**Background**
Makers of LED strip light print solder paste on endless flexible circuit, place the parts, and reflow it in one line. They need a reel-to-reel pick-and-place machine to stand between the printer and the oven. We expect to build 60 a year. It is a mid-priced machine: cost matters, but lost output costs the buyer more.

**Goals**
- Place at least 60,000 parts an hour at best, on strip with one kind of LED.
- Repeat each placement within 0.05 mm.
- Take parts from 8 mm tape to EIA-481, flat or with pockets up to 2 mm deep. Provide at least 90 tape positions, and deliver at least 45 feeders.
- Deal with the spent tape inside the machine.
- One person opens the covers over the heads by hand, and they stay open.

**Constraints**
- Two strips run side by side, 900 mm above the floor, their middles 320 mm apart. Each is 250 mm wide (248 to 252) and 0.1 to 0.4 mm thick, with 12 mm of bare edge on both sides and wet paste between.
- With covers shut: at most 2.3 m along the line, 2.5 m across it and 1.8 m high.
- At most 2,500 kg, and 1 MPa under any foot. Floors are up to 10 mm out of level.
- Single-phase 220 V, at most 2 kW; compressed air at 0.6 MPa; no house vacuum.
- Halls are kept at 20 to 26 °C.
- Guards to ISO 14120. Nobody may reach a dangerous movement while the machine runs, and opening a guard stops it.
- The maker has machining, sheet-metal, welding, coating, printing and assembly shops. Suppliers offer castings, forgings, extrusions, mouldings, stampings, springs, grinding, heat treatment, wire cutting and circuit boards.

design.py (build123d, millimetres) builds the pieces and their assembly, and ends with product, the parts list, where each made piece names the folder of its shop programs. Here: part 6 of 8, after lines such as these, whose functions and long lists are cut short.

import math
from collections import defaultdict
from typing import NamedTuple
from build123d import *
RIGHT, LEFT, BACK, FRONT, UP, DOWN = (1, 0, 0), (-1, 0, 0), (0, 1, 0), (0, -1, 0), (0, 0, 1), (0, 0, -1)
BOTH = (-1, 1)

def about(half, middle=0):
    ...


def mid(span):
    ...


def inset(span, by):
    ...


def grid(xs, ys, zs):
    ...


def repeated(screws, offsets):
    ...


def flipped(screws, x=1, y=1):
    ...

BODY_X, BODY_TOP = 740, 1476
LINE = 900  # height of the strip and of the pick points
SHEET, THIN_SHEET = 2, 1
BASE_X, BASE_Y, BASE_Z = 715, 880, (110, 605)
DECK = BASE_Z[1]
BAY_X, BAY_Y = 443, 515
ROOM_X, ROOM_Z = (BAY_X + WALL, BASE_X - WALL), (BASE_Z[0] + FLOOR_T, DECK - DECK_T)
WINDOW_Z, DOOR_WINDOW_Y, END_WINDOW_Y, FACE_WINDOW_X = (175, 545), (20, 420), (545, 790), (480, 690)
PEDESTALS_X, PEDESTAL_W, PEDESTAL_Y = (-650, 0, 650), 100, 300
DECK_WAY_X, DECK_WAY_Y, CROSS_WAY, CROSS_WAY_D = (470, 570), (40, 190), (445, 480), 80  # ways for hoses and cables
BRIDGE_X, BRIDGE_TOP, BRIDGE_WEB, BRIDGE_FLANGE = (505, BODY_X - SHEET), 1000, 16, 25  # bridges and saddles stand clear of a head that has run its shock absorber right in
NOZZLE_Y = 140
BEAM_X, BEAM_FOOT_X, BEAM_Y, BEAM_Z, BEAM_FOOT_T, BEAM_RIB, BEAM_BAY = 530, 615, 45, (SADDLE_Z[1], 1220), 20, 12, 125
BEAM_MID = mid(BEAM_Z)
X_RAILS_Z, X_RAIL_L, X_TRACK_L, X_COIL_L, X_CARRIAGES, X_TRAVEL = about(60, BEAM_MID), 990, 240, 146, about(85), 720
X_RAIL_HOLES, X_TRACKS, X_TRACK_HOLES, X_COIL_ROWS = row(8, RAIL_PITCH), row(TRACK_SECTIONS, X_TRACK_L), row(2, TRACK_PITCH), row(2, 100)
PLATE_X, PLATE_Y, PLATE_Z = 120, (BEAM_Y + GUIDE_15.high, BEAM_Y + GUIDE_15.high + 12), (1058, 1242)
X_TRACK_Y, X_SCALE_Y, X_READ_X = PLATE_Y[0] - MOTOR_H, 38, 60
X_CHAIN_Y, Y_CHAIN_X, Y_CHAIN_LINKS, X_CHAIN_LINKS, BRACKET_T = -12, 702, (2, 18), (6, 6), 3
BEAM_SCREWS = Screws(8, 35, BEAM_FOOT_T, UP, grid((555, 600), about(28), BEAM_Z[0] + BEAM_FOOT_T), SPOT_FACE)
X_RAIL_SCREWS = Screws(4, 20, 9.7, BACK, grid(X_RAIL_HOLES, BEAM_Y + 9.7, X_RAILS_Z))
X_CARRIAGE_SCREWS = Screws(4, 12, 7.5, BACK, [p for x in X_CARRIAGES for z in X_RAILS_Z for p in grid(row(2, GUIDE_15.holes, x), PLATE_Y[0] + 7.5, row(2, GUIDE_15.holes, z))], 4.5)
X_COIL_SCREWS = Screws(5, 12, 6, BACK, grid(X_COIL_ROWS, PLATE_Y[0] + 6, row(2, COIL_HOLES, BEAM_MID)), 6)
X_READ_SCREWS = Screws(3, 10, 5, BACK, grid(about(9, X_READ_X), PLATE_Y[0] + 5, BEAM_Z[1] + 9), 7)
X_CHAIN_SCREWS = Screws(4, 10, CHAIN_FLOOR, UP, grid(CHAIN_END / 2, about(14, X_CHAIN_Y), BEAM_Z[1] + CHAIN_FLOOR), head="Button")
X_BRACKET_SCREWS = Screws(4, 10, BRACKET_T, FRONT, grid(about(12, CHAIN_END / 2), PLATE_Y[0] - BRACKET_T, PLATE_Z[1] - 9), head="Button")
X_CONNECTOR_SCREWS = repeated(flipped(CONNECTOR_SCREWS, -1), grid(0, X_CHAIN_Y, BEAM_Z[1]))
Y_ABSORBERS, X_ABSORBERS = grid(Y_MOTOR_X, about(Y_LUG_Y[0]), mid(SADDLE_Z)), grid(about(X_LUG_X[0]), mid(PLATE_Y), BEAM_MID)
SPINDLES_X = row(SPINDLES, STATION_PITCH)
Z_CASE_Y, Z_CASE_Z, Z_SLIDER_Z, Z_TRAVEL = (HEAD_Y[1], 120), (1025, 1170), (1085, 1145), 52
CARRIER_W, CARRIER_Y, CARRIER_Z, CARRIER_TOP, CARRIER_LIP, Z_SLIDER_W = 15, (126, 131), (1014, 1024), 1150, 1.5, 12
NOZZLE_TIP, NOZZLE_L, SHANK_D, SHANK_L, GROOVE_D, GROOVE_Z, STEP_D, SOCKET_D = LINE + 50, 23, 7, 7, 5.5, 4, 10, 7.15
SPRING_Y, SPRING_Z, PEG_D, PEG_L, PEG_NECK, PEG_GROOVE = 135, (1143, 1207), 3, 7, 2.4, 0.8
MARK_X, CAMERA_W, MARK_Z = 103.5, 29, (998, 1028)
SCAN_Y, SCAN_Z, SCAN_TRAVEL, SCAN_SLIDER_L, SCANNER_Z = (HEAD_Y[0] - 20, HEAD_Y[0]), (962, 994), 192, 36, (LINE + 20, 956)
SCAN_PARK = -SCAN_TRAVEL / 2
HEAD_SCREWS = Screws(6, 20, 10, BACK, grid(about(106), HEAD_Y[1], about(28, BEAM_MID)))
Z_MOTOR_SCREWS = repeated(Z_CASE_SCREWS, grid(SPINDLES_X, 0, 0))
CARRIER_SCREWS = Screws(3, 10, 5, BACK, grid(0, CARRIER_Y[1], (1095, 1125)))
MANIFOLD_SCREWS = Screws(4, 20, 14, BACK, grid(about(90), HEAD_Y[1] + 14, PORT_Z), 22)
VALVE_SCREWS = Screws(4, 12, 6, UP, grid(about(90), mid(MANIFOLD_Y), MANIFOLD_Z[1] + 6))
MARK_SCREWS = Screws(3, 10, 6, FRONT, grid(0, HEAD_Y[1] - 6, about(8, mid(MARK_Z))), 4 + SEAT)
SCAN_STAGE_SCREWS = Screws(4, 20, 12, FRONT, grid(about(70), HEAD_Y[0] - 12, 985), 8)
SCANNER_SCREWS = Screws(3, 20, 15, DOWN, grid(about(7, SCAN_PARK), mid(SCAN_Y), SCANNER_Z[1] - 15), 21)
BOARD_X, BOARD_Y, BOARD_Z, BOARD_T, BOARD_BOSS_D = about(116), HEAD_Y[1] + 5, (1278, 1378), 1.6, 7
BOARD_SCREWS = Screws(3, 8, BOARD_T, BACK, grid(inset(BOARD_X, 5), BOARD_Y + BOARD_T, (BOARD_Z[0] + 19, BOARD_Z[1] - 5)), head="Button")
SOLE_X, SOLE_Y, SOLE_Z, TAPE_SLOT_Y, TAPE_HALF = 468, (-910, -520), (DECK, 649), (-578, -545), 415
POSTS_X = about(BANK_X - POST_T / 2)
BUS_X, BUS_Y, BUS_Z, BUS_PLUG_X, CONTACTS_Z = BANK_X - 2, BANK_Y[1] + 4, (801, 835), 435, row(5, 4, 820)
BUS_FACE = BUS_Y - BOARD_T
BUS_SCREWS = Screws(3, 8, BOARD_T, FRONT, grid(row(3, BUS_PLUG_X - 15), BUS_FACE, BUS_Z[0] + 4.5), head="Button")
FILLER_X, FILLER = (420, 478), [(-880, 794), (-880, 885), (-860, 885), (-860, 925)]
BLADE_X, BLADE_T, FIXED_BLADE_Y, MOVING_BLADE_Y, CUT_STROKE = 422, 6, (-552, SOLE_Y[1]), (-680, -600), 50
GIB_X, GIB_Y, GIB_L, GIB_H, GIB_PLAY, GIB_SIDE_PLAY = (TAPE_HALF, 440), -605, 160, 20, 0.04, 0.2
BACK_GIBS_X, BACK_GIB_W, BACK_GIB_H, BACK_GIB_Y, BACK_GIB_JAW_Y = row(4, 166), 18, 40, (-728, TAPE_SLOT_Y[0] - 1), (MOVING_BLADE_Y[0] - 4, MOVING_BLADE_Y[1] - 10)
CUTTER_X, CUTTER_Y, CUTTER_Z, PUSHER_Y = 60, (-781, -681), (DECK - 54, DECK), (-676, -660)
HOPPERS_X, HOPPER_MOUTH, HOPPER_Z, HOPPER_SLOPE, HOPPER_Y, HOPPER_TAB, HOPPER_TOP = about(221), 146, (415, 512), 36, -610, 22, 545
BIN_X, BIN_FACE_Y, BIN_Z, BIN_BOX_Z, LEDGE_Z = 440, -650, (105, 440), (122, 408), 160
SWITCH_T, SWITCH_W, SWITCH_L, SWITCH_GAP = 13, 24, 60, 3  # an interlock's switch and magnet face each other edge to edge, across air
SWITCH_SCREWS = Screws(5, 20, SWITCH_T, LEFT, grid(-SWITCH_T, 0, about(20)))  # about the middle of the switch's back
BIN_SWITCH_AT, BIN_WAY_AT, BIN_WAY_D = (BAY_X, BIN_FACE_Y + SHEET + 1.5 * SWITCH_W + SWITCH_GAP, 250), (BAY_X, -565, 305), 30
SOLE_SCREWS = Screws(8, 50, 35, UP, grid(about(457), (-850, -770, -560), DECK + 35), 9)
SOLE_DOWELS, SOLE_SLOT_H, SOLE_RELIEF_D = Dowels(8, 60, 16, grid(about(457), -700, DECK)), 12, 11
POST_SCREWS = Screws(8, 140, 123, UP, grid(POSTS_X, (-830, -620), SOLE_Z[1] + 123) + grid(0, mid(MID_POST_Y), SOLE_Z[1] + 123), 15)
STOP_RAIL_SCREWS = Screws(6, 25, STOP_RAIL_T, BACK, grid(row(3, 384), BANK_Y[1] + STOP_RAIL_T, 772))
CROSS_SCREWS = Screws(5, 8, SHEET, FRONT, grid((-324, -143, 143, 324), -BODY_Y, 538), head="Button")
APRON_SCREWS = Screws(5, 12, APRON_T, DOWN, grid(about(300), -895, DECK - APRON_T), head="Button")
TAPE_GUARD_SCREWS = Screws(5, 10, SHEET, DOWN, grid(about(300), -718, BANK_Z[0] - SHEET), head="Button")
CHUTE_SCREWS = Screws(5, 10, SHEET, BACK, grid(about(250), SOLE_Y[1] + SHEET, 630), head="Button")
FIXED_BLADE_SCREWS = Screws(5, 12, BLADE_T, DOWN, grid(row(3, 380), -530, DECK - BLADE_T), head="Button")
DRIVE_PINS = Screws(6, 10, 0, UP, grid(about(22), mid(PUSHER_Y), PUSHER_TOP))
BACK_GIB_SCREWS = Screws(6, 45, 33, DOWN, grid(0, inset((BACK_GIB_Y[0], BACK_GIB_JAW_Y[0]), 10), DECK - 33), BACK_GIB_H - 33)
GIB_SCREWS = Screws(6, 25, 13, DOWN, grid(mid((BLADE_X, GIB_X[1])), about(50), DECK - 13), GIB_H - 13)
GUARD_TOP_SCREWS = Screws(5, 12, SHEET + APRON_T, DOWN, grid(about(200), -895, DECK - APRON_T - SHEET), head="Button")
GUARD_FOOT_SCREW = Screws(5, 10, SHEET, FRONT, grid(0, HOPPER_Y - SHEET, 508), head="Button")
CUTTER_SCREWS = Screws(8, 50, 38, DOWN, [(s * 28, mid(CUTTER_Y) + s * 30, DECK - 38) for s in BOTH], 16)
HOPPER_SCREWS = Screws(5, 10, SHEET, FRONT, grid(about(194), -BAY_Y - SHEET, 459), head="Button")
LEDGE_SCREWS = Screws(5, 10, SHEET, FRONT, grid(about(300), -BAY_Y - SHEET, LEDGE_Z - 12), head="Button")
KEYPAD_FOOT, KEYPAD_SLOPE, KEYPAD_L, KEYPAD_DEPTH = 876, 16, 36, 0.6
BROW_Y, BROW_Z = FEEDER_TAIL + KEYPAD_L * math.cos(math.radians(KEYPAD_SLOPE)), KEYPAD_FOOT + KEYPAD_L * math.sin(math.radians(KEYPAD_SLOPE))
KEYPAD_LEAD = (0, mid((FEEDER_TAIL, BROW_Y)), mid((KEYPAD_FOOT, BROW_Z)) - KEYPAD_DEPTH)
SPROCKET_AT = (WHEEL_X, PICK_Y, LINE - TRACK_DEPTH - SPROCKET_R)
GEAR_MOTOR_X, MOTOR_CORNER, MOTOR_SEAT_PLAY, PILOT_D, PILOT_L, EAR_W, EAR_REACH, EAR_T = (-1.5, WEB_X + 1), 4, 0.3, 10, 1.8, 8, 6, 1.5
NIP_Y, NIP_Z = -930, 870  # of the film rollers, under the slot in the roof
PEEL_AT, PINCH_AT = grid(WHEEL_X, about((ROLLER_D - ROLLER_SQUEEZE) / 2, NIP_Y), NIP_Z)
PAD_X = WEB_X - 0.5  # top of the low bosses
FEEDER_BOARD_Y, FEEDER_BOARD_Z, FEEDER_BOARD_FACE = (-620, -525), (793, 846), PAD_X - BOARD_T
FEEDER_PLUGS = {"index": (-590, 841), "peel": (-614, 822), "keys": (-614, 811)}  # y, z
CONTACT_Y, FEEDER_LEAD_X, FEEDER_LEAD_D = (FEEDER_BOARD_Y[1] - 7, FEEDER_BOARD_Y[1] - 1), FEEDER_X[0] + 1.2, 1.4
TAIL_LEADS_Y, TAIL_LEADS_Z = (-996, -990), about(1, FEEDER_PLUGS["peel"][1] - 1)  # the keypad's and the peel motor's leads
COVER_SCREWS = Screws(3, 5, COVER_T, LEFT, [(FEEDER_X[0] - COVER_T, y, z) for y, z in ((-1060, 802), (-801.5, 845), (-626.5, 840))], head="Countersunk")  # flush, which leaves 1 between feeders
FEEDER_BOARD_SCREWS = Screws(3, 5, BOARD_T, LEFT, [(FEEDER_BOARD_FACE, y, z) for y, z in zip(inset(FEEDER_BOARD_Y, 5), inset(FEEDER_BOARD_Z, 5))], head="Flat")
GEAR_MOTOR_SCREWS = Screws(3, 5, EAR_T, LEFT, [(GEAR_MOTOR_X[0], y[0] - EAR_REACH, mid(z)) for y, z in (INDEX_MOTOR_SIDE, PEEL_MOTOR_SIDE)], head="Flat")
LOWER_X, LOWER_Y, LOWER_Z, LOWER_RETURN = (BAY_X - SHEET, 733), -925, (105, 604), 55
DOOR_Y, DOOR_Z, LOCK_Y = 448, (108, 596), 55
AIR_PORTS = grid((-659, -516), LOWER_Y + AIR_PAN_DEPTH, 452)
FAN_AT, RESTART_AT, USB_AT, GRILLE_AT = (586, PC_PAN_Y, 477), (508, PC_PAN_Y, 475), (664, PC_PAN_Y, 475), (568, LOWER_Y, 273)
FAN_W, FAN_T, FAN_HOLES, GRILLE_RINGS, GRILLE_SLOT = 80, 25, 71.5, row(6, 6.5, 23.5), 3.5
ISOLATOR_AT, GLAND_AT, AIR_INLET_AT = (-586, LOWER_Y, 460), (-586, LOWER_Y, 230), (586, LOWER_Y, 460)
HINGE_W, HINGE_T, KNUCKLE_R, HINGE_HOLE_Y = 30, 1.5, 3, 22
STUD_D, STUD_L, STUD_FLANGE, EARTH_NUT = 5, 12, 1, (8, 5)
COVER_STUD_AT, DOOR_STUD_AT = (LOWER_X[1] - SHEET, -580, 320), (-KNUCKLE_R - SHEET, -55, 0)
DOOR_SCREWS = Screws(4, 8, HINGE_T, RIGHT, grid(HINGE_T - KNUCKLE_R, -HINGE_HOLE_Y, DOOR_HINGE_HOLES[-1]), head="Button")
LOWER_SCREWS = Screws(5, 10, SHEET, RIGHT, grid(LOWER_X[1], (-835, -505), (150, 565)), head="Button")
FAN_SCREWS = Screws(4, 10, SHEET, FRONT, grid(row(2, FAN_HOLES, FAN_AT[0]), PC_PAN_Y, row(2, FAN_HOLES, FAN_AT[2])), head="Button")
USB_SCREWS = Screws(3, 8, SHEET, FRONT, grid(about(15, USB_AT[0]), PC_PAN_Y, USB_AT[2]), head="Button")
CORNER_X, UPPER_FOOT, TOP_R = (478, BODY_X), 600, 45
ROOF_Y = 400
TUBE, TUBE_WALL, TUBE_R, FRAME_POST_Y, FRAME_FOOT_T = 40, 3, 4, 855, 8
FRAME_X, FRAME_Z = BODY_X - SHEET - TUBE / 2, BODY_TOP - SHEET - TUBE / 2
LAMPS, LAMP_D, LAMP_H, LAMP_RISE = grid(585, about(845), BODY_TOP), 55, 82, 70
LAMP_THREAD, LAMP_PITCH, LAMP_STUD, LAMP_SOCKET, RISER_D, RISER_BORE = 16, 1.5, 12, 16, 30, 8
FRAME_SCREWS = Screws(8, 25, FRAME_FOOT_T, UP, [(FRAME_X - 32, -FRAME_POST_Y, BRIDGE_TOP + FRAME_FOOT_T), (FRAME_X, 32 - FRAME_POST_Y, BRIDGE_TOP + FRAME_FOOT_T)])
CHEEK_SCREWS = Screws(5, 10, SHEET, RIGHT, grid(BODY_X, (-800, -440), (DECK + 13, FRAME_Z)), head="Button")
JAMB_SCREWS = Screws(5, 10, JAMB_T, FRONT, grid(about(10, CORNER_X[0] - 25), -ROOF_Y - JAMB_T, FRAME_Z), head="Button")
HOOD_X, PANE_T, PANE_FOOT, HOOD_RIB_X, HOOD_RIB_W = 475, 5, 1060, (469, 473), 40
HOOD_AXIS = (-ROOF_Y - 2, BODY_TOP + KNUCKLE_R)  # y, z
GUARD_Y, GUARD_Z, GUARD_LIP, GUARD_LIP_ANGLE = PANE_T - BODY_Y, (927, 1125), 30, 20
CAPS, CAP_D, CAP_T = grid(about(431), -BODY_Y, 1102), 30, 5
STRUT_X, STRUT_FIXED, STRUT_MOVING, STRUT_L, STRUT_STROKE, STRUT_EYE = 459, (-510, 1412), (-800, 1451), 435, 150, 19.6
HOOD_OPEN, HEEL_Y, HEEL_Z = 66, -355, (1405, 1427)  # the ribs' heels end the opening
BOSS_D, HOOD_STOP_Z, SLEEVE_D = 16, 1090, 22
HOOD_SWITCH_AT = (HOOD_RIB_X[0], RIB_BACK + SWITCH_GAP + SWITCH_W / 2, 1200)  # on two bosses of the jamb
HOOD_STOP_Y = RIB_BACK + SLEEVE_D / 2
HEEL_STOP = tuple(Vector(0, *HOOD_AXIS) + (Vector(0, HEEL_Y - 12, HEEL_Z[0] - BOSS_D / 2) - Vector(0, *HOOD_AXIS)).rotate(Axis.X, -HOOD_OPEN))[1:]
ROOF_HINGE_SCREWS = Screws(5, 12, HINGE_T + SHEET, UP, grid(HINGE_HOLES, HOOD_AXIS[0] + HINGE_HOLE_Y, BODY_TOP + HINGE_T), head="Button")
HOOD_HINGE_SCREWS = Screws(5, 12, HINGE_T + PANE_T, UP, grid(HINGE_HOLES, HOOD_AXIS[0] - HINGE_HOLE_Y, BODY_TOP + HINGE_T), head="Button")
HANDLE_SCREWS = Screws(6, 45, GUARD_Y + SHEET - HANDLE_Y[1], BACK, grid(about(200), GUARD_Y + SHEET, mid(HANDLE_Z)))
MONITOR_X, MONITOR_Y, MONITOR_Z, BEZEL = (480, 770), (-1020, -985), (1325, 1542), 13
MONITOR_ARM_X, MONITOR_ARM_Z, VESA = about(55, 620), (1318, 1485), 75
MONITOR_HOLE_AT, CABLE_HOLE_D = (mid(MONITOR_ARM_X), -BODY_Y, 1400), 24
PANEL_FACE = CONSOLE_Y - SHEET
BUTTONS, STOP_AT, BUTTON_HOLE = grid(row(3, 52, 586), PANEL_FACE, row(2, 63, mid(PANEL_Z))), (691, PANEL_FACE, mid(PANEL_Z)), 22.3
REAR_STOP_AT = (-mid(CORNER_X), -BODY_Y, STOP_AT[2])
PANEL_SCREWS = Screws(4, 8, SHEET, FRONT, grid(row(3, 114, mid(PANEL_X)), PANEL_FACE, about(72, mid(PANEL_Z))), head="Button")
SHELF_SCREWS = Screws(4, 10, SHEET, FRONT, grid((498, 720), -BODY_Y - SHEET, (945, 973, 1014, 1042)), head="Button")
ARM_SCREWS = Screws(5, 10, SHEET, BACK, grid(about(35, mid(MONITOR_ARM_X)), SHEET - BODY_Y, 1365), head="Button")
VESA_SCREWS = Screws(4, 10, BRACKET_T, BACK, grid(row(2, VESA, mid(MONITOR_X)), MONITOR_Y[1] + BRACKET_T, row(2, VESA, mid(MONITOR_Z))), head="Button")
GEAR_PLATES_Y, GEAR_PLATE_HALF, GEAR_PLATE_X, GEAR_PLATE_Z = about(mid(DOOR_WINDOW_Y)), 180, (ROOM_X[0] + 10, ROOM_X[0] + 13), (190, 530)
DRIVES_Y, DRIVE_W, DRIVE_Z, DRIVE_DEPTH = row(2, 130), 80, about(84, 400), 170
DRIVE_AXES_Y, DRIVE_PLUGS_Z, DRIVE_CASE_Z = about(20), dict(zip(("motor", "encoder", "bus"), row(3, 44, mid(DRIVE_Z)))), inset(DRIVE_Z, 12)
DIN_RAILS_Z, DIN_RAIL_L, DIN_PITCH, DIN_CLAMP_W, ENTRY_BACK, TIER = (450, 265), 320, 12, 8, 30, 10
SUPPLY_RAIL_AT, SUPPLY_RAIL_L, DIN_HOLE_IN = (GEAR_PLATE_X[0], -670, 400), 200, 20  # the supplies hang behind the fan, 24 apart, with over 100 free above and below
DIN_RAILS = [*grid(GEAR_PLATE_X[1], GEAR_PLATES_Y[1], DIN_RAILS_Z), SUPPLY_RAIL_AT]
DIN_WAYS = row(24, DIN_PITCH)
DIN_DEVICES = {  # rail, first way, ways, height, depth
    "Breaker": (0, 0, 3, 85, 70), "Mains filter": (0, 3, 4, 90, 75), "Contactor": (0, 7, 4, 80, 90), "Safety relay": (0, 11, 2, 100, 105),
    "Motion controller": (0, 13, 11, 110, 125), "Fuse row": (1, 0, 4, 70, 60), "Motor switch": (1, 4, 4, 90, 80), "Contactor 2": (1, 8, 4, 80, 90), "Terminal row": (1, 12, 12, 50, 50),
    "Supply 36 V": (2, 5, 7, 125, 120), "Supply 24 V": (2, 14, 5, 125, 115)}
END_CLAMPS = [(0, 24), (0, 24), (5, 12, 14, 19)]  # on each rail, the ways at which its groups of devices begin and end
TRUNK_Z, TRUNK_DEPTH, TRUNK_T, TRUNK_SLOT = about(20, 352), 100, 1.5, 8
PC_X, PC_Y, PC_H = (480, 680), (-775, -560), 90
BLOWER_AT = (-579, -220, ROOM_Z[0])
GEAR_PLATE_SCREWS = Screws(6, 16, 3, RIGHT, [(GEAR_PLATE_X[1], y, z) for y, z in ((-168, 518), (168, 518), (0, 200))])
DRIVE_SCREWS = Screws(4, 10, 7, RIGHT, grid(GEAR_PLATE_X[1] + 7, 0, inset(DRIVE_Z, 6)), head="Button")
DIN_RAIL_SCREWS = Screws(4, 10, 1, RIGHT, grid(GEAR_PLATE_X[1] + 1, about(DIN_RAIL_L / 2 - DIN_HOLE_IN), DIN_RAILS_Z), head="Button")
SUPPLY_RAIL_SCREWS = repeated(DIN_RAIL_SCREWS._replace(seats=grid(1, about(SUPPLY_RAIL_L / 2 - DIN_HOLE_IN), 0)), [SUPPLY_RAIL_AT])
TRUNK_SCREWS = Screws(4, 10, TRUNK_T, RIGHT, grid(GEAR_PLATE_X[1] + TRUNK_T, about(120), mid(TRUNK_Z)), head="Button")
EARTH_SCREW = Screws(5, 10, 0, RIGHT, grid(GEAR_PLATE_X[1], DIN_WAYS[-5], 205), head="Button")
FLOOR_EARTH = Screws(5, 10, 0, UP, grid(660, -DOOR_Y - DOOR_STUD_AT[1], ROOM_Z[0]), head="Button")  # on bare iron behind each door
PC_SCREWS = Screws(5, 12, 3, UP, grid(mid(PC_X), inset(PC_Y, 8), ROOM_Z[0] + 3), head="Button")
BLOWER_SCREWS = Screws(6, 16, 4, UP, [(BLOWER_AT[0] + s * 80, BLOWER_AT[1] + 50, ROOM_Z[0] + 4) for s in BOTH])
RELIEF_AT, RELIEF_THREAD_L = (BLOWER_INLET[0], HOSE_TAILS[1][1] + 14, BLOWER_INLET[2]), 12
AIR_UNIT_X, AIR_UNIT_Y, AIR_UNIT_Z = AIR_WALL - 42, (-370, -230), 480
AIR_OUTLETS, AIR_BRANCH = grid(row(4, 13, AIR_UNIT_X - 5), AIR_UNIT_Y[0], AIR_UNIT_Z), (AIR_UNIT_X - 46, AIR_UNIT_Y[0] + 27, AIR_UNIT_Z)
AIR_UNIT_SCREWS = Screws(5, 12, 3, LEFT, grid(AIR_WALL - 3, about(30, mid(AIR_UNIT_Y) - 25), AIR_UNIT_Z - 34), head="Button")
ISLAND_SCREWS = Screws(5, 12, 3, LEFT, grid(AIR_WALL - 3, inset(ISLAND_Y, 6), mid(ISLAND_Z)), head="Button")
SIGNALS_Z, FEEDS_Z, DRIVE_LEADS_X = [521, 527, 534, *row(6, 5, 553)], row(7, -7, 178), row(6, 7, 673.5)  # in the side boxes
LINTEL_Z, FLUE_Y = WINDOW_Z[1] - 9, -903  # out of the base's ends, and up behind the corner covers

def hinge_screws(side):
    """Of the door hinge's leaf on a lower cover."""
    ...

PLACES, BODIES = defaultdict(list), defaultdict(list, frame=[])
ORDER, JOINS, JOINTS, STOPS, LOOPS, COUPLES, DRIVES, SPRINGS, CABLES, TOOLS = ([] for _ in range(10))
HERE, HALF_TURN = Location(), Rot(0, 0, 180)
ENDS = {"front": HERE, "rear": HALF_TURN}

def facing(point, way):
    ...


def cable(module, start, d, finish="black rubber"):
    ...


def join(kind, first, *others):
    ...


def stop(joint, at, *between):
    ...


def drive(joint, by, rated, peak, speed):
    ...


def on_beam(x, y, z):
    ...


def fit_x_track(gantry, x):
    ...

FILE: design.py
def fit_x_axis(saddles, end):
    gantry = saddles.aside()
    head = gantry.joint(f"{end} x", "slide", (0, PLATE_Y[0], BEAM_MID), RIGHT, about(X_TRAVEL / 2))
    beam = gantry.put("Beam", UP)
    gantry.put_all("X rail", BACK, [on_beam(0, BEAM_Y, z) for z in X_RAILS_Z])
    gantry.screw(X_RAIL_SCREWS)
    for x in (X_TRACKS[0], X_TRACKS[-1]):
        fit_x_track(gantry, x)
    join("glue", gantry.put("X scale", UP, Pos(0, X_SCALE_Y, BEAM_Z[1])), beam)
    for x, way in zip(X_CARRIAGES, (LEFT, RIGHT)):
        head.put_all("Carriage 15", way, [on_beam(x, BEAM_Y, z) for z in X_RAILS_Z], 455)
    unit = head.aside()
    plate, coil = unit.put("Carriage plate", BACK), unit.put("X coil", FRONT, on_beam(0, X_TRACK_Y, BEAM_MID))
    unit.put("X read head", FRONT)
    unit.screw(X_COIL_SCREWS, X_READ_SCREWS)
    head.mount(f"{end} carriage", unit, BACK, 60)  # over the bare middle of the magnets' bed
    head.screw(X_CARRIAGE_SCREWS)
    for x in X_TRACKS[1:-1]:
        track = fit_x_track(gantry, x)
        gantry.rolled_away(BODIES[head.body], (-math.copysign(X_TRAVEL / 2, x), 0, 0))
    for s, place in zip(BOTH, X_ABSORBERS):
        stop(head.body, s * X_TRAVEL / 2, plate, gantry.absorber(place, (-s, 0, 0)))
    drive(head.body, (track, coil), 210, 450, 2000)
    head.put("X chain bracket", FRONT)
    head.screw(X_BRACKET_SCREWS)
    gantry.put_unit("X drag chain", "X chain connector", head.body, FRONT, Pos(0, X_CHAIN_Y, BEAM_Z[1]) * HALF_TURN, 70)
    gantry.screw(X_CHAIN_SCREWS, room=30)
    head.screw(X_CONNECTOR_SCREWS)
    fit_head(head, end)
    saddles.mount(f"{end} beam", gantry, UP, 200)
    saddles.screw(BEAM_SCREWS, flipped(BEAM_SCREWS, -1))


def fit_spindle(station, name, case, slider):
    lift = station.joint(f"{name} lift", "slide", (0, CARRIER_Y[0], mid(Z_SLIDER_Z)), UP, (-Z_TRAVEL, 0))
    turn = lift.joint(f"{name} turn", "hinge", (0, NOZZLE_Y, CARRIER_Z[1]), UP, (-180, 180))
    lift.put("Spindle carrier", BACK)
    lift.screw(CARRIER_SCREWS)
    motor = lift.put_unit("Turn motor case", "Turn motor shaft", turn.body, UP, Pos(0, NOZZLE_Y, CARRIER_Z[1]), 26)
    mouth = Pos(0, NOZZLE_Y, NOZZLE_TIP + NOZZLE_L)
    spindle, _, nozzle = (turn.put(piece, DOWN, mouth) for piece in ("Spindle", "Nozzle seal", "Nozzle"))
    join("snap", nozzle, spindle)
    spring = station.put("Return spring", BACK, Pos(0, SPRING_Y, SPRING_Z[0]))
    SPRINGS.append({"copy": spring, "from": [station.body, station.point((0, SPRING_Y, SPRING_Z[1]))], "to": [lift.body, station.point((0, SPRING_Y, SPRING_Z[0]))]})
    lay_spindle(station, lift)
    for limit in (-Z_TRAVEL, 0):
        stop(lift.body, limit, slider, case)
    drive(lift.body, (case, slider), 8, 24, 1500)
    drive(turn.body, motor, 0.006, 0.018, 3600)
    TOOLS.append({"on": nozzle, "at": station.point((0, NOZZLE_Y, NOZZLE_TIP)), "payload_kg": 0.004})


def fit_head(carriage, end):
    head = carriage.aside()
    head.put("Head body", BACK)
    stations = {f"{end} spindle {k}": head.at(Pos(x, 0, 0)) for k, x in enumerate(SPINDLES_X, 1)}
    motors = [station.put_unit("Z motor case", "Z motor slider", f"{name} lift", BACK) for name, station in stations.items()]
    head.screw(Z_MOTOR_SCREWS)  # tightened with the sliders in a comb gauge
    for place in map(Pos, grid(about(MARK_X), 0, 0)):
        head.put("Mark camera", BACK, place)
        head.at(place).screw(MARK_SCREWS)
    head.put("Manifold", BACK)
    head.put("Valve bank", BACK)
    head.screw(MANIFOLD_SCREWS, VALVE_SCREWS)
    head.put("Head board", BACK, facing((0, BOARD_Y, mid(BOARD_Z)), BACK))
    head.screw(BOARD_SCREWS)
    for (name, station), motor in zip(stations.items(), motors):
        fit_spindle(station, name, *motor)
    scanner = head.joint(f"{end} scanner", "slide", (SCAN_PARK, mid(SCAN_Y), SCAN_Z[0]), RIGHT, (0, SCAN_TRAVEL))
    stage = head.put_unit("Scan stage case", "Scan stage slider", scanner.body, FRONT)
    head.screw(SCAN_STAGE_SCREWS)
    scanner.put("Part camera", DOWN)
    scanner.screw(SCANNER_SCREWS)
    for limit in (0, SCAN_TRAVEL):
        stop(scanner.body, limit, *stage)
    drive(scanner.body, stage, 12, 36, 1500)
    lay_head(head, scanner)
    carriage.mount(f"{end} head", head, BACK, 80)
    carriage.screw(HEAD_SCREWS)

def fit_bank(half, end):
    for place in map(Pos, grid(HOPPERS_X, 0, 0)):
        half.put("Hopper", FRONT, place)
        half.at(place).screw(HOPPER_SCREWS)
    half.put("Bin ledge", FRONT)
    half.screw(LEDGE_SCREWS)
    bank = half.aside()
    bank.put("Bank sole", UP)
    bank.put("Fixed blade", DOWN)
    bank.put("Cutter apron", DOWN)
    bank.screw(FIXED_BLADE_SCREWS, APRON_SCREWS)
    unit = bank.aside()
    cutter = unit.joint(f"{end} cutter", "slide", (0, PUSHER_Y[0], mid(CUTTER_Z)), BACK, (0, CUT_STROKE))
    cylinder = unit.put_unit("Cutter cylinder body", "Cutter cylinder rod", cutter.body, DOWN)
    cutter.put_all("Drive pin", UP, map(Pos, DRIVE_PINS.seats))
    cutter.put("Moving blade", UP)
    bank.mount(f"{end} cutter unit", unit, DOWN, 100)
    bank.screw(CUTTER_SCREWS)
    for side in (bank.at(Pos(0, GIB_Y, 0) * turn) for turn in ENDS.values()):
        side.put("Blade gib", RIGHT, travel=60)
        side.screw(GIB_SCREWS)
    bank.put_all("Back gib", FRONT, map(Pos, grid(BACK_GIBS_X, 0, 0)))
    bank.detour((0, -105, 0), (0, 0, -90))
    bank.screw(repeated(BACK_GIB_SCREWS, grid(BACK_GIBS_X, 0, 0)))
    for limit in (0, CUT_STROKE):
        stop(cutter.body, limit, *cylinder)
    drive(cutter.body, cylinder, 600, 750, 200)
    bank.put_all("Bank post", UP, map(Pos, grid(POSTS_X, 0, 0)))
    bank.put("Middle post", UP)
    top = bank.aside()
    plate = top.put("Bank plate", UP)
    top.put("Stop rail", BACK)
    top.put("Tape guard", DOWN)
    top.put("Bus board", FRONT, facing((0, BUS_Y, mid(BUS_Z)), FRONT))
    top.screw(STOP_RAIL_SCREWS, TAPE_GUARD_SCREWS, BUS_SCREWS)
    bank.mount(f"{end} bank plate", top, UP, 120)
    bank.screw(POST_SCREWS)
    duct = bank.aside()
    chute = duct.put("Tape chute", BACK)
    join("weld", duct.put("Tape deflector", FRONT), chute)  # spot welds
    bank.mount(f"{end} tape duct", duct, BACK, 100)
    bank.screw(CHUTE_SCREWS)
    half.mount(f"{end} bank", bank, FRONT, 550)
    half.dowel(SOLE_DOWELS)
    half.screw(SOLE_SCREWS)
    half.put("Cutter guard", DOWN)
    half.detour((0, 0, -90), (0, -350, 0))
    half.screw(GUARD_TOP_SCREWS, repeated(GUARD_FOOT_SCREW, grid(HOPPERS_X, 0, 0)))
    half.put("Cross cover", FRONT, travel=200)
    half.screw(CROSS_SCREWS)
    join("rests", half.put("Reject tray", UP), chute)
    return plate


def on_the_right(half, at):
    """A module about a point on the machine's right side."""
    right = half.way(RIGHT)[0]
    return half.at(Pos(right * at[0], *at[1:]) * Rot(0, 90 - 90 * right, 0))


def fit_switch(half, at):
    switch = on_the_right(half, at)
    switch.put("Bin switch" if at == BIN_SWITCH_AT else "Hood switch", LEFT)
    switch.screw(SWITCH_SCREWS)


def fit_bin(half, end):
    fit_switch(half, BIN_SWITCH_AT)
    waste = half.joint(f"{end} bin", "slide", (0, BIN_FACE_Y, BIN_BOX_Z[0]), FRONT, (0, 420), loose=True).aside()
    box, front = waste.put("Bin box", UP), waste.put("Bin front", FRONT)
    join("weld", box, front)  # stitched inside
    join("glue", on_the_right(waste, BIN_SWITCH_AT).put("Bin magnet", BACK, Pos(BIN_X - BAY_X, -SWITCH_W - SWITCH_GAP, 0)), front)
    half.mount(f"{end} waste bin", waste, FRONT, 420)


def fit_peel_drive(feeder, name):
    peel, pinch = feeder.joint(f"{name} peel", "hinge", PEEL_AT, LEFT), feeder.joint(f"{name} pinch", "hinge", PINCH_AT, LEFT)
    motor = feeder.put_unit("Peel motor case", "Peel motor shaft", peel.body, LEFT, travel=20, inner=facing(PEEL_AT, LEFT))
    drive(peel.body, motor, 0.03, 0.06, 720)
    rollers = pinch.put("Pinch roller", LEFT, facing(PINCH_AT, LEFT), 10), peel.put("Peel roller", LEFT, facing(PEEL_AT, LEFT), 10)
    join("press", rollers[1], motor[1])
    COUPLES.append({"follows": pinch.body, "drive": peel.body, "friction": True, "between": list(rollers)})


def fit_feeder_board(feeder, name):
    board = feeder.aside()
    join("solder", board.put("Feeder board", LEFT, facing((PAD_X, mid(FEEDER_BOARD_Y), mid(FEEDER_BOARD_Z)), LEFT)), board.put("Contact block", LEFT))
    feeder.mount(f"{name} board", board, LEFT, 20)
    feeder.screw(FEEDER_BOARD_SCREWS)
    index, peel, keys = (cable(feeder, (FEEDER_BOARD_FACE, *plug), FEEDER_LEAD_D).to(x=FEEDER_LEAD_X) for plug in FEEDER_PLUGS.values())
    index.to(z=SPROCKET_AT[2]).end(x=GEAR_MOTOR_X[0])
    peel.to(y=TAIL_LEADS_Y[1]).to(z=NIP_Z - 6).to(y=PEEL_AT[1] - 25).end(x=GEAR_MOTOR_X[0])
    keys.to(z=TAIL_LEADS_Z[0]).to(y=TAIL_LEADS_Y[0]).to(z=KEYPAD_FOOT - 2).to(y=BROW_Y + 20).to(*KEYPAD_LEAD[:2]).end(z=KEYPAD_LEAD[2])


def fit_feeders(half, end, plate, stations):
    for k, x in enumerate(stations, 1):
        feeder, name = half.at(Pos(x, 0, 0)).aside(), f"{end} feeder {k}"
        body, wheel_at = feeder.put("Feeder body", UP), facing(SPROCKET_AT, LEFT)
        wheel = feeder.joint(name, "hinge", SPROCKET_AT, LEFT)
        motor = feeder.put_unit("Index motor case", "Index motor shaft", wheel.body, LEFT, travel=20, inner=wheel_at)
        join("glue", wheel.put("Sprocket", LEFT, wheel_at, 10), motor[1])  # retaining compound
        drive(wheel.body, motor, 0.15, 0.3, 360)
        fit_peel_drive(feeder, name)
        feeder.screw(GEAR_MOTOR_SCREWS)
        join("glue", feeder.put("Keypad", UP, travel=10), body)
        fit_feeder_board(feeder, name)
        side = feeder.aside()
        join("weld", side.put("Feeder cover", LEFT), side.put("Tape guide", UP))  # two spot welds
        feeder.mount(f"{name} cover", side, LEFT, 20)
        feeder.detour((0, 0, 3), (-20, 0, 0))
        feeder.screw(COVER_SCREWS)
        half.mount(f"{name} unit", feeder, FRONT, 620)
        join("snap", body, plate)


def fit_electrics(machine):
    for turn in ENDS.values():
        plate = machine.at(turn * Pos(0, GEAR_PLATES_Y[0], 0))
        plate.put("Drive plate", RIGHT, travel=260)
        plate.screw(GEAR_PLATE_SCREWS)
        plate.put_all("Servo drive", RIGHT, map(Pos, grid(0, DRIVES_Y, 0)), 260)
        plate.screw(repeated(DRIVE_SCREWS, grid(0, DRIVES_Y, 0)))
    plate = machine.at(Pos(0, GEAR_PLATES_Y[1], 0))
    plate.put("Power plate", RIGHT, travel=260)
    plate.screw(GEAR_PLATE_SCREWS)
    rails = plate.put_all("DIN rail", RIGHT, map(Pos, grid(GEAR_PLATE_X[1], 0, DIN_RAILS_Z)), 260)
    plate.put("Wiring duct", RIGHT, travel=260)
    plate.screw(DIN_RAIL_SCREWS, TRUNK_SCREWS, EARTH_SCREW)
    for piece, screws, s in (("Computer", PC_SCREWS, 1), ("Blower", BLOWER_SCREWS, -1)):
        machine.put(piece, UP)
        machine.detour((0, 0, 80), (s * 280, 0, 0))
        machine.screw(screws)
        machine.detour((0, 0, 260), (s * 280, 0, 0))
    rails = [*rails, machine.put("Short DIN rail", RIGHT, Pos(SUPPLY_RAIL_AT), 260)]
    machine.screw(SUPPLY_RAIL_SCREWS)
    for rail, at, edges in zip(rails, DIN_RAILS, END_CLAMPS):
        for y in sorted((DIN_WAYS[0] + (way - 0.5) * DIN_PITCH + s * DIN_CLAMP_W / 2 for way, s in zip(edges, 2 * BOTH)), key=abs):
            join("clamp", machine.put("End clamp", RIGHT, Pos(at) * Pos(0, y, 0)), rail)
            machine.detour((0, math.copysign((SUPPLY_RAIL_L if at == SUPPLY_RAIL_AT else DIN_RAIL_L) / 2 + DIN_CLAMP_W, y) - y, 0), (260, 0, 0))
    for name, (rail, first, ways, *_) in DIN_DEVICES.items():
        place = Pos(DIN_RAILS[rail]) * Pos(0, DIN_WAYS[first] + (ways - 1) * DIN_PITCH / 2, 0)
        join("snap", machine.put(name.removesuffix(" 2"), RIGHT, place, 260), rails[rail])


def fit_air(machine):
    machine.put("Suction branch", BACK)
    machine.detour((0, 16, 0), (-110, 0, 0), (0, 0, 50), (-120, 0, 0))
    machine.put("Relief valve", BACK, facing(RELIEF_AT, BACK))
    machine.detour((0, 14, 0), (0, 0, 60), (0, -50, 0), (-220, 0, 0))
    machine.put("Exhaust silencer", BACK)
    machine.detour((0, 22, 0), (0, 0, 18), (0, 16, 0), (0, 0, 65), (-140, 0, 0))
    for piece, screws in (("Air unit", AIR_UNIT_SCREWS), ("Valve island", ISLAND_SCREWS)):
        machine.put(piece, LEFT, travel=260)
        machine.screw(screws)


def fit_earth_stud(panel, sheet, at, inward):
    """Welded on before the sheet is coated, and masked. Gives the wire whose ring lug lies under its nut."""
    lug = Vector(at) + Vector(inward) * STUD_FLANGE
    join("weld", panel.put("Earth stud", inward, facing(at, inward)), sheet)
    panel.put("Earth nut", inward, facing(lug, inward))
    return cable(panel, tuple(lug + Vector(inward) * 2), 4, EARTH_WIRE)


def fit_door(corner, name, s):
    hinge = corner.at(Plane((s * (LOWER_X[1] + KNUCKLE_R), -DOOR_Y, mid(DOOR_Z)), x_dir=(s, 0, 0), z_dir=(0, 0, -s)).location)
    door = hinge.joint(f"{name} door", "hinge", (0, 0, 0), UP, (0, 180), after={f"{name} lock": 90}, holds_by="hand").aside()
    face = (-KNUCKLE_R, LOCK_Y - DOOR_Y, 0)
    lock, place = door.joint(f"{name} lock", "hinge", face, RIGHT), facing(face, RIGHT) * HALF_TURN
    earth, (x, y, z) = fit_earth_stud(door, door.put("Door", RIGHT), DOOR_STUD_AT, LEFT), FLOOR_EARTH.seats[0]
    earth.on(corner.on(door.body)).to(z=mid(DOOR_Z) + 50).on(corner).to(s * x, y).end(z=z + 2)  # its bight lets the door fold back
    door.put("Lock body", RIGHT, place)
    door.nut(22, [face], RIGHT, SHEET)
    lock.put("Lock cam", LEFT, place, 60)
    hinge.mount(f"{name} door leaf", door, RIGHT, 60)
    hinge.detour((1, 16, 0), (60, 0, 0))  # the cam hooks behind the mullion first
    hinge.steps[-1]["turn"] = {"at": hinge.point((BASE_X - LOWER_X[1] - KNUCKLE_R, -DOOR_Y, 0)), "axis": hinge.way(DOWN), "angle": 3}
    hinge.put_unit("Door hinge fixed leaf", "Door hinge moving leaf", door.body, RIGHT)
    corner.screw(hinge_screws(s))
    hinge.on(door.body).screw(DOOR_SCREWS)


def fit_computer_pan(corner):
    rotor = corner.joint("fan", "hinge", FAN_AT, BACK)
    fan = corner.put_unit("Fan frame", "Fan rotor", rotor.body, BACK, inner=facing(FAN_AT, BACK) * Pos(0, 0, SHEET))
    drive(rotor.body, fan, 0.003, 0.005, 18000)
    corner.put("USB socket", BACK)
    corner.screw(FAN_SCREWS, USB_SCREWS)


def fit_lower_covers(machine):
    corners = {  # turn, side, pan, and what looks out of the cover with the size of its nut
        "Front left": (HERE, -1, "Air pan", [("Air tap", p, 10) for p in AIR_PORTS]),
        "Front right": (HERE, 1, "Computer pan", [("Push button", RESTART_AT, 22)]),
        "Rear left": (HALF_TURN, 1, None, [("Air fitting", AIR_INLET_AT, 10)]),
        "Rear right": (HALF_TURN, -1, None, [("Isolator", ISOLATOR_AT, 22), ("Gland", GLAND_AT, 16)])}
    for name, (turn, s, pan, fittings) in corners.items():
        machine.at(turn).screw(flipped(FLOOR_EARTH, s))
        machine.at(turn).detour((0, 0, 100), (s * 100, 0, 0))
        corner, (x, y, z) = machine.at(turn).aside(), FLOOR_EARTH.seats[0]
        cover = corner.put(f"{name} cover", FRONT)
        if pan:
            join("weld", corner.put(pan, BACK), cover)
        earth = fit_earth_stud(corner, cover, (s * COVER_STUD_AT[0], *COVER_STUD_AT[1:]), (-s, 0, 0))
        earth.to(z=WINDOW_Z[0] + 65).to(x=s * x).to(y=y - 5).end(z=z + 2)
        if pan == "Computer pan":
            fit_computer_pan(corner)
        for piece, point, size in fittings:
            corner.put(piece, FRONT, facing(point, FRONT), 90)
            corner.nut(size, [point], FRONT, SHEET)
        machine.at(turn).mount(f"{name.lower()} lower cover", corner, FRONT, 450)
        machine.at(turn).screw(flipped(LOWER_SCREWS, s))
        fit_door(machine.at(turn), name.lower(), s)


def fit_cover_frame(machine):
    frame = machine.aside()
    rails = [frame.put("Frame rail", RIGHT)]
    beams = frame.put_all("Frame beam", LEFT, ENDS.values())
    rails.append(frame.put("Frame rail", LEFT, HALF_TURN))
    for beam in beams:
        join("weld", beam, *rails)
    for quarter, (sx, sy) in enumerate(((1, -1), (1, 1), (-1, 1), (-1, -1))):
        place = Pos(sx * FRAME_X, sy * FRAME_POST_Y, 0) * Rot(0, 0, 90 * quarter)
        join("weld", frame.put("Frame post", DOWN, place), rails[sx < 0], frame.put("Frame foot", DOWN, place))
    machine.mount("cover frame", frame, UP, 360)
    for sx, sy, _ in grid(BOTH, BOTH, 0):
        machine.screw(flipped(FRAME_SCREWS, sx, sy))
        machine.detour((0, 0, 300), (-sx * 60, 0, 0), (0, -sy * 200, 0))


def weld_console(corner, skin):
    shell = corner.put("Console shell", FRONT)
    join("weld", shell, skin)
    for x, way in zip(inset(CORNER_X, SHEET / 2), (LEFT, RIGHT)):
        join("weld", corner.put("Console end", way, Pos(x, 0, 0)), shell)


def fit_stop_button(panel, name, at):
    panel.put("Stop guard", FRONT, facing(at, FRONT))
    button = panel.put_unit("Stop body", "Stop head", name, FRONT, facing(at, FRONT) * Pos(0, 0, 2), 70)
    panel.joint(name, "slide", at, BACK, (0, 4), holds_by=button)
    panel.nut(22, [at], FRONT, SHEET)


def fit_console(corner, skin):
    panel = corner.aside()
    panel.put("Button panel", FRONT)
    panel.put_all("Push button", FRONT, [facing(p, FRONT) for p in BUTTONS])
    panel.nut(22, BUTTONS, FRONT, SHEET)
    fit_stop_button(panel, "emergency stop", STOP_AT)
    corner.mount("button panel", panel, FRONT, 50)
    corner.screw(PANEL_SCREWS)
    join("snap", corner.put("Grommet", FRONT, facing(MONITOR_HOLE_AT, FRONT)), skin)
    monitor = corner.aside()
    monitor.put_unit("Monitor case", "Monitor screen", "frame", FRONT)
    monitor.put("Monitor arm", BACK)
    monitor.screw(VESA_SCREWS)
    corner.mount("monitor", monitor, FRONT, 60)
    shelf = corner.aside()
    lower, upper = shelf.put("Keyboard shelf", FRONT), shelf.put("Mouse shelf", UP)
    join("weld", lower, upper)
    corner.mount("shelves", shelf, FRONT, 100)
    corner.screw(ARM_SCREWS, SHELF_SCREWS)
    join("glue", corner.put("Mouse pad", UP, travel=15), upper)
    corner.put("Lamp riser", UP, Pos(LAMPS[0]))
    corner.nut(LAMP_THREAD, LAMPS[:1], UP, SHEET)
    corner.put("Signal lamp", UP, Pos(LAMPS[0]) * Pos(0, 0, LAMP_RISE))


def fit_upper_covers(half, end):
    """Each is welded whole and coated before anything is fitted to it."""
    stops = []
    for s, piece in zip(BOTH, ("Plain skin", "Console skin") if end == "front" else ("Lamp skin", "Plain skin")):
        corner, inward = half.aside(), (-s, 0, 0)
        shift, interlocked = [Pos((s - 1) * x, 0, 0) for x in (mid(CORNER_X), BODY_X - SHEET / 2)], half.way(inward)[0] < 0
        skin = corner.put(piece, FRONT, shift[0])
        cheek, jamb = corner.put("Outer cheek", (s, 0, 0), shift[1]), corner.put("Jamb" if s > 0 else "Left jamb", inward)
        join("weld", skin, cheek, jamb)  # stitched corner seams, ground flush
        spots = [STRUT_FIXED, (HOOD_STOP_Y, HOOD_STOP_Z), HEEL_STOP] + [(HOOD_SWITCH_AT[1], HOOD_SWITCH_AT[2] + up) for *_, up in SWITCH_SCREWS.seats if interlocked]
        bosses = corner.put_all("Jamb boss", inward, [facing((s * CORNER_X[0], *p), inward) for p in spots])
        join("weld", jamb, *bosses)
        join("weld", corner.put("Bay filler", inward, Pos((s - 1) * mid(FILLER_X), 0, 0)), jamb)
        if piece == "Console skin":
            weld_console(corner, skin)
            fit_console(corner, skin)
        sleeve = corner.put("Stop sleeve", inward, facing((s * CORNER_X[0], HOOD_STOP_Y, HOOD_STOP_Z), inward))
        join("glue", sleeve, bosses[1])
        stops += [sleeve, bosses[2]]
        if piece == "Lamp skin":
            foot = (-LAMPS[0][0], *LAMPS[0][1:])
            corner.put("Signal lamp", UP, Pos(foot))
            corner.nut(LAMP_THREAD, [foot], UP, SHEET)
            fit_stop_button(corner, "rear emergency stop", REAR_STOP_AT)
        if interlocked:
            fit_switch(corner, HOOD_SWITCH_AT)
        half.mount(f"{end} {piece.lower()} cover", corner, FRONT, 550)
        half.screw(flipped(CHEEK_SCREWS, s), flipped(JAMB_SCREWS, s))
    return stops


def fit_hood(half, end, stops):
    hood = half.joint(f"{end} hood", "hinge", (0, *HOOD_AXIS), LEFT, (0, HOOD_OPEN))
    hinge, along = JOINTS[-1], tuple((Vector(0, *STRUT_MOVING) - Vector(0, *STRUT_FIXED)).normalized())
    for s, side in zip(BOTH, ("left", "right")):
        foot, inward = (s * STRUT_X, *STRUT_FIXED), (-s, 0, 0)
        barrel = half.joint(f"{end} {side} strut", "hinge", foot, RIGHT)
        rod = barrel.joint(f"{end} {side} strut rod", "slide", foot, along)
        hinge["holds_by"] = barrel.put_unit("Gas spring tube", "Gas spring rod", rod.body, inward, facing(foot, along))
        half.put("Shoulder screw", inward, facing((s * HOOD_RIB_X[0], *STRUT_FIXED), inward))
        LOOPS.append({"between": [rod.body, hood.body], "at": half.point((s * STRUT_X, *STRUT_MOVING)), "axis": RIGHT})
    shell = hood.aside()
    guard = shell.put("Hood guard", FRONT)
    ribs = shell.put_all("Hood rib", BACK, [Pos(-sum(HOOD_RIB_X), 0, 0), HERE])
    join("weld", guard, *ribs)
    join("weld", shell.put("Hood rail", UP), *ribs)
    join("glue", shell.put("Hood trim", FRONT), guard)
    join("glue", on_the_right(shell, HOOD_SWITCH_AT).put("Hood magnet", LEFT, Pos(0, -SWITCH_W - SWITCH_GAP, 0)), ribs[end == "front"])
    shell.put("Hood pane", FRONT, travel=540)
    shell.put_all("Pane cap", FRONT, [facing(p, FRONT) for p in CAPS])
    shell.put_all("Handle post", FRONT, [facing((x, GUARD_Y, z), FRONT) for x, _, z in HANDLE_SCREWS.seats])
    shell.put("Handle bar", FRONT)
    shell.screw(HANDLE_SCREWS)
    half.mount(f"{end} hood shell", shell, UP, 150)
    half.steps[-1]["turn"] = {"at": hinge["at"], "axis": hinge["axis"], "angle": HOOD_OPEN - 4}  # lowered open, so that its heels swing in under the frame
    half.put_unit("Hood hinge fixed leaf", "Hood hinge moving leaf", hood.body, UP, Plane((0, *HOOD_AXIS), x_dir=UP, z_dir=LEFT).location)
    half.screw(ROOF_HINGE_SCREWS)
    hood.screw(HOOD_HINGE_SCREWS)
    stop(hood.body, 0, ribs[0], stops[0])
    stop(hood.body, HOOD_OPEN, ribs[0], stops[1])
    for s in BOTH:  # reached through the empty feeder bay
        hood.put("Shoulder screw", (-s, 0, 0), facing((s * HOOD_RIB_X[0], *STRUT_MOVING), (-s, 0, 0)))
        hood.detour((-s * 120, 0, 0), (0, 0, LINE - 20 - STRUT_MOVING[1]), (0, -600, 0))


# ---- Hoses and cables, each from its source to what it serves
MOTOR_CABLE, SIGNAL_CABLE, SAFETY_CABLE, EARTH_WIRE = "orange rubber", "green rubber", "yellow rubber", "#9ac31c rubber"
BOARD_FACE = BOARD_Y + BOARD_T


def terminal(device, side, k, tier=0):
    """Where a wire enters a device on a rail: side 1 is its top; k counts from the front, and tier toward the plate."""
    rail, first, ways, high, deep = DIN_DEVICES[device]
    x, y, z = DIN_RAILS[rail]
    return x + deep - ENTRY_BACK - tier * TIER, y + DIN_WAYS[first + k % ways], z + side * high / 2


def from_controller(machine, k, d, tier=1):
    """Rises to its own level; a negative k counts from the rear."""
    return cable(machine, terminal("Motion controller", 1, k, tier), d, SIGNAL_CABLE).to(z=SIGNALS_Z[abs(k)])


def from_terminals(machine, k, d):
    """Drops to its own level under the terminal row."""
    return cable(machine, terminal("Terminal row", -1, k), d).to(z=FEEDS_Z[abs(k)])


def from_fuse(machine, k, level, d, tier=0):
    return cable(machine, terminal("Fuse row", -1, k, tier), d).to(z=FEEDS_Z[level])


def drive_plug(axis, plug):
    """The axes of a half's two drives: right Y, left Y, X, puller."""
    return GEAR_PLATE_X[1] + DRIVE_DEPTH, GEAR_PLATES_Y[0] + DRIVES_Y[axis // 2] + DRIVE_AXES_Y[axis % 2], DRIVE_PLUGS_Z[plug]


def from_drive(half, axis, plug):
    return cable(half, drive_plug(axis, plug), *((6, MOTOR_CABLE) if plug == "motor" else (4, SIGNAL_CABLE)))


def lay_mains(machine):
    (x, y, z), (cross, level), breaker = machine.at(HALF_TURN).point(ISOLATOR_AT), CROSS_WAY, terminal("Breaker", 1, 1)
    cable(machine, (x, y + 60, GLAND_AT[2]), 10).to(y=y - 90).to(z=z).end(y=y - 50)
    cable(machine, (x, y - 38, z + 10), 8).to(z=LINTEL_Z + 3).to(y=BAY_Y).to(breaker[0], cross - 50).to(y=breaker[1]).end(*breaker)
    links = [(("Breaker", 0), ("Mains filter", 0), 5, 6), (("Mains filter", 2), ("Contactor", 0), 5, 8), (("Contactor", 2), ("Contactor 2", 1), 6, 0), (("Contactor 2", 3), ("Terminal row", 0), 5, -13),
             (("Contactor 2", 0), ("Fuse row", 3), 5, -14), (("Terminal row", 1), ("Motor switch", 2, 3), 5, -7), (("Safety relay", 0), ("Contactor", 3), 4, 13), (("Safety relay", 1), ("Contactor 2", 2), 4, -4),
             (("Safety relay", 0, 3), ("Fuse row", 2, -1), 4, -8), (("Safety relay", 1, -1), ("Motion controller", 2, 1), 4, 8), (("Motion controller", 5, 6), ("Fuse row", 1), 5, -1)]
    for source, load, d, rise in links:  # in the duct between the rails
        start, end = (terminal(device, 2 * DIN_DEVICES[device][0] - 1, *entry) for device, *entry in (source, load))
        line = cable(machine, start, d)
        if start[:2] != end[:2]:
            line.to(z=mid(TRUNK_Z) + rise).to(*end[:2])
        line.end(*end)
    mouth = GEAR_PLATES_Y[1] - DIN_RAIL_L / 2
    for supply, way, load, rise in (("Supply 24 V", 1, terminal("Fuse row", 1, 0), -8), ("Supply 36 V", 3, terminal("Contactor", -1, 1), 4)):  # mains in below, direct current out on top
        mains, direct = (terminal(supply, side, 2) for side in BOTH)
        cable(machine, terminal("Mains filter", -1, way), 5).to(z=mid(TRUNK_Z) + rise - 6).to(mains[0], mouth - 18).to(z=BIN_WAY_AT[2] - 20).to(y=mains[1]).end(*mains)
        cable(machine, direct, 5).to(z=DRIVE_Z[1] + 8).to(y=mouth - 18).to(z=mid(TRUNK_Z) + rise + 10).to(*load[:2]).end(*load)
    (stud_x, _, stud_z), (x, y, z) = EARTH_SCREW.seats[0], FLOOR_EARTH.seats[0]
    cable(machine, terminal("Terminal row", -1, -5), 4, EARTH_WIRE).to(z=stud_z).end(x=stud_x + 2)
    cable(machine, terminal("Terminal row", -1, -4), 4, EARTH_WIRE).to(z=z + 2).to(y=-y).end(x=x - 4)
    blower = cable(machine, terminal("Motor switch", -1, 2), 6).to(z=FEEDS_Z[4])
    blower.to(y=cross + 14).to(z=level - 25).to(x=BLOWER_AT[0]).to(z=BLOWER_AT[2] + 122).end(y=BLOWER_AT[1] + 105)
    from_fuse(machine, 1, 5, 3).to(y=-cross).to(x=FAN_AT[0], z=GRILLE_AT[2] - 15).to(y=FAN_AT[1] + FAN_T / 2).end(z=FAN_AT[2] - FAN_W / 2)
    from_fuse(machine, 2, 6, 5).to(y=-cross).to(y=-cross - 40, z=FEEDS_Z[1]).end(y=PC_Y[1] - 16)


def lay_drives(machine, halves):
    """Mains goes in underneath; the bus passes from one drive to the next."""
    (cross, level), face = CROSS_WAY, drive_plug(0, "bus")[0]
    for k, y in enumerate(GEAR_PLATES_Y[0] + y for y in DRIVES_Y):
        from_terminals(machine, 3 - k, 6).to(y=y).end(z=DRIVE_CASE_Z[0])
        far = from_terminals(machine, -1 - k, 6).to(y=cross - 14 + 7 * k).to(z=level - 25).on(halves["rear"])
        far.to(x=terminal("Terminal row", -1, 0)[0]).to(z=DRIVE_Z[0] - 20 - 7 * k).to(y=y).end(z=DRIVE_CASE_Z[0])
    near = from_controller(machine, 0, 4, 0).to(y=drive_plug(3, "bus")[1] - 15)
    far = from_controller(machine, -1, 4, 0).to(y=cross - 20).to(z=level + 15).on(halves["rear"]).to(x=face - 30).to(y=-ROOF_Y).to(y=50 - ROOF_Y, z=level - 10)
    for half, line, axis in zip(halves.values(), (near, far), (3, 0)):
        line.to(face + 13, drive_plug(axis, "bus")[1]).to(z=DRIVE_PLUGS_Z["bus"]).end(x=face)
        from_drive(half, 1, "bus").to(x=face + 13).to(y=drive_plug(2, "bus")[1]).end(x=face)


def up_the_flue(line, x, z, end=1):
    """From a side box out under the base's lintel, and up behind the corner cover; end is -1 at the rear."""
    return line.to(y=-end * (BAY_Y + 40)).to(x, -end * (BASE_Y - 80), LINTEL_Z).to(y=end * FLUE_Y).to(z=z)

def lay_console(machine):
    ports, (front, rear) = ROOM_Z[0] + PC_H / 2, inset(PC_Y, 16)
    network, buttons, lamp = (from_controller(machine, k, d, 0).to(y=GEAR_PLATES_Y[0]).to(y=-ROOF_Y, z=SIGNALS_Z[k] - 25) for k, d in ((1, 5), (2, 6), (3, 4)))
    network.to(y=rear + 20).to(z=ports).end(y=rear)
    for (x, y, z), deep in ((RESTART_AT, 36), (USB_AT, 30)):
        cable(machine, (x, y + deep, z), 4).to(y=front - 25).to(z=ports).end(y=front)
    x, _, z = MONITOR_HOLE_AT
    screen = cable(machine, (x + 15, front, ports), 6).to(y=front - 60).to(z=LINTEL_Z).to(y=FLUE_Y).to(x=x, z=z)
    screen.to(y=MONITOR_Y[1] + 25).to(x=MONITOR_ARM_X[1] + 25).end(y=MONITOR_Y[1])
    (x, y, z), back = LAMPS[0], PANEL_FACE + 36
    up_the_flue(lamp, x, z - 80).to(y=y).end(z=z + LAMP_RISE + LAMP_STUD)
    up_the_flue(from_controller(machine, -2, 4, 0), x - 15, z - 80, -1).to(x, -y).end(z=z + LAMP_STUD)
    chain = BUTTONS[::2] + BUTTONS[::-2]
    up_the_flue(buttons, chain[0][0] - 5, chain[0][2]).end(y=back)
    for start, end in (map(Vector, pair) for pair in zip(chain, chain[1:])):  # each button takes its own cores, and passes the others on
        start, end = start + (end - start).normalized() * 5, end - (end - start).normalized() * 5
        cable(machine, (start.X, back, start.Z), 4, SIGNAL_CABLE).to(y=back + 20).to(x=end.X, z=end.Z).end(y=back)


def lay_safety(machine, halves):
    """To each end, one cable for the stop button and the hood switch behind it, and one for the bin switch; and one to the dump valves."""
    dump = cable(machine, terminal("Safety relay", 1, 0, 1), 5, SAFETY_CABLE).to(z=SIGNALS_Z[0] - 4).to(y=10 - CROSS_WAY[0]).to(x=GEAR_PLATE_X[0], z=CROSS_WAY[1] + 20)
    dump.to(x=AIR_BRANCH[0]).to(y=AIR_UNIT_Y[1] - 72, z=AIR_UNIT_Z + 40).end(x=AIR_UNIT_X - 11)
    for k, (half, s, (x, face, z)) in enumerate(zip(halves.values(), (1, -1), (STOP_AT, REAR_STOP_AT))):
        button, waste = (cable(machine, terminal("Safety relay", 1, k, tier), 4, SAFETY_CABLE).to(z=SIGNALS_Z[0] - 8) for tier in (0, -1))
        if s > 0:
            button.to(y=0).to(mid(PC_X), -100)
        up_the_flue(button, STOP_AT[0] - 26, z - 100, s).on(half).to(x=x + 4 * s, z=z).end(y=face + 36)
        back, y, level = HOOD_SWITCH_AT
        onward = cable(half, (x - 4 * s, face + 36, z), 4, SAFETY_CABLE).to(y=y + SWITCH_W).to(x=s * (back + 50)).to(z=level - SWITCH_L)
        onward.to(x=s * (back - SWITCH_T / 2)).to(y=y).end(z=level - SWITCH_L / 2)
        back, y, level = BIN_SWITCH_AT
        waste.to(x=DRIVE_LEADS_X[0]).to(z=BIN_WAY_AT[2]).on(half).to(y=BIN_WAY_AT[1]).to(x=s * (back - SWITCH_T / 2)).to(y=y).end(z=level + SWITCH_L / 2)


def lay_banks(machine, halves):
    """Up through the deck, and between sole and bridge to the right end of each bus board."""
    for k, (half, s) in zip((1, 0), zip(halves.values(), (1, -1))):
        line = from_fuse(machine, 2 + k, k, 6, -1).to(y=-s * (DECK_WAY_Y[0] + 10)).to(z=DECK + 25).on(half).to(y=-PEDESTAL_Y + 60)
        line.to(s * mid((SOLE_X, BRIDGE_X[0])), -PEDESTAL_Y).to(y=BUS_FACE - 25).to(z=CONTACTS_Z[2]).to(x=s * BUS_PLUG_X).end(y=BUS_FACE)
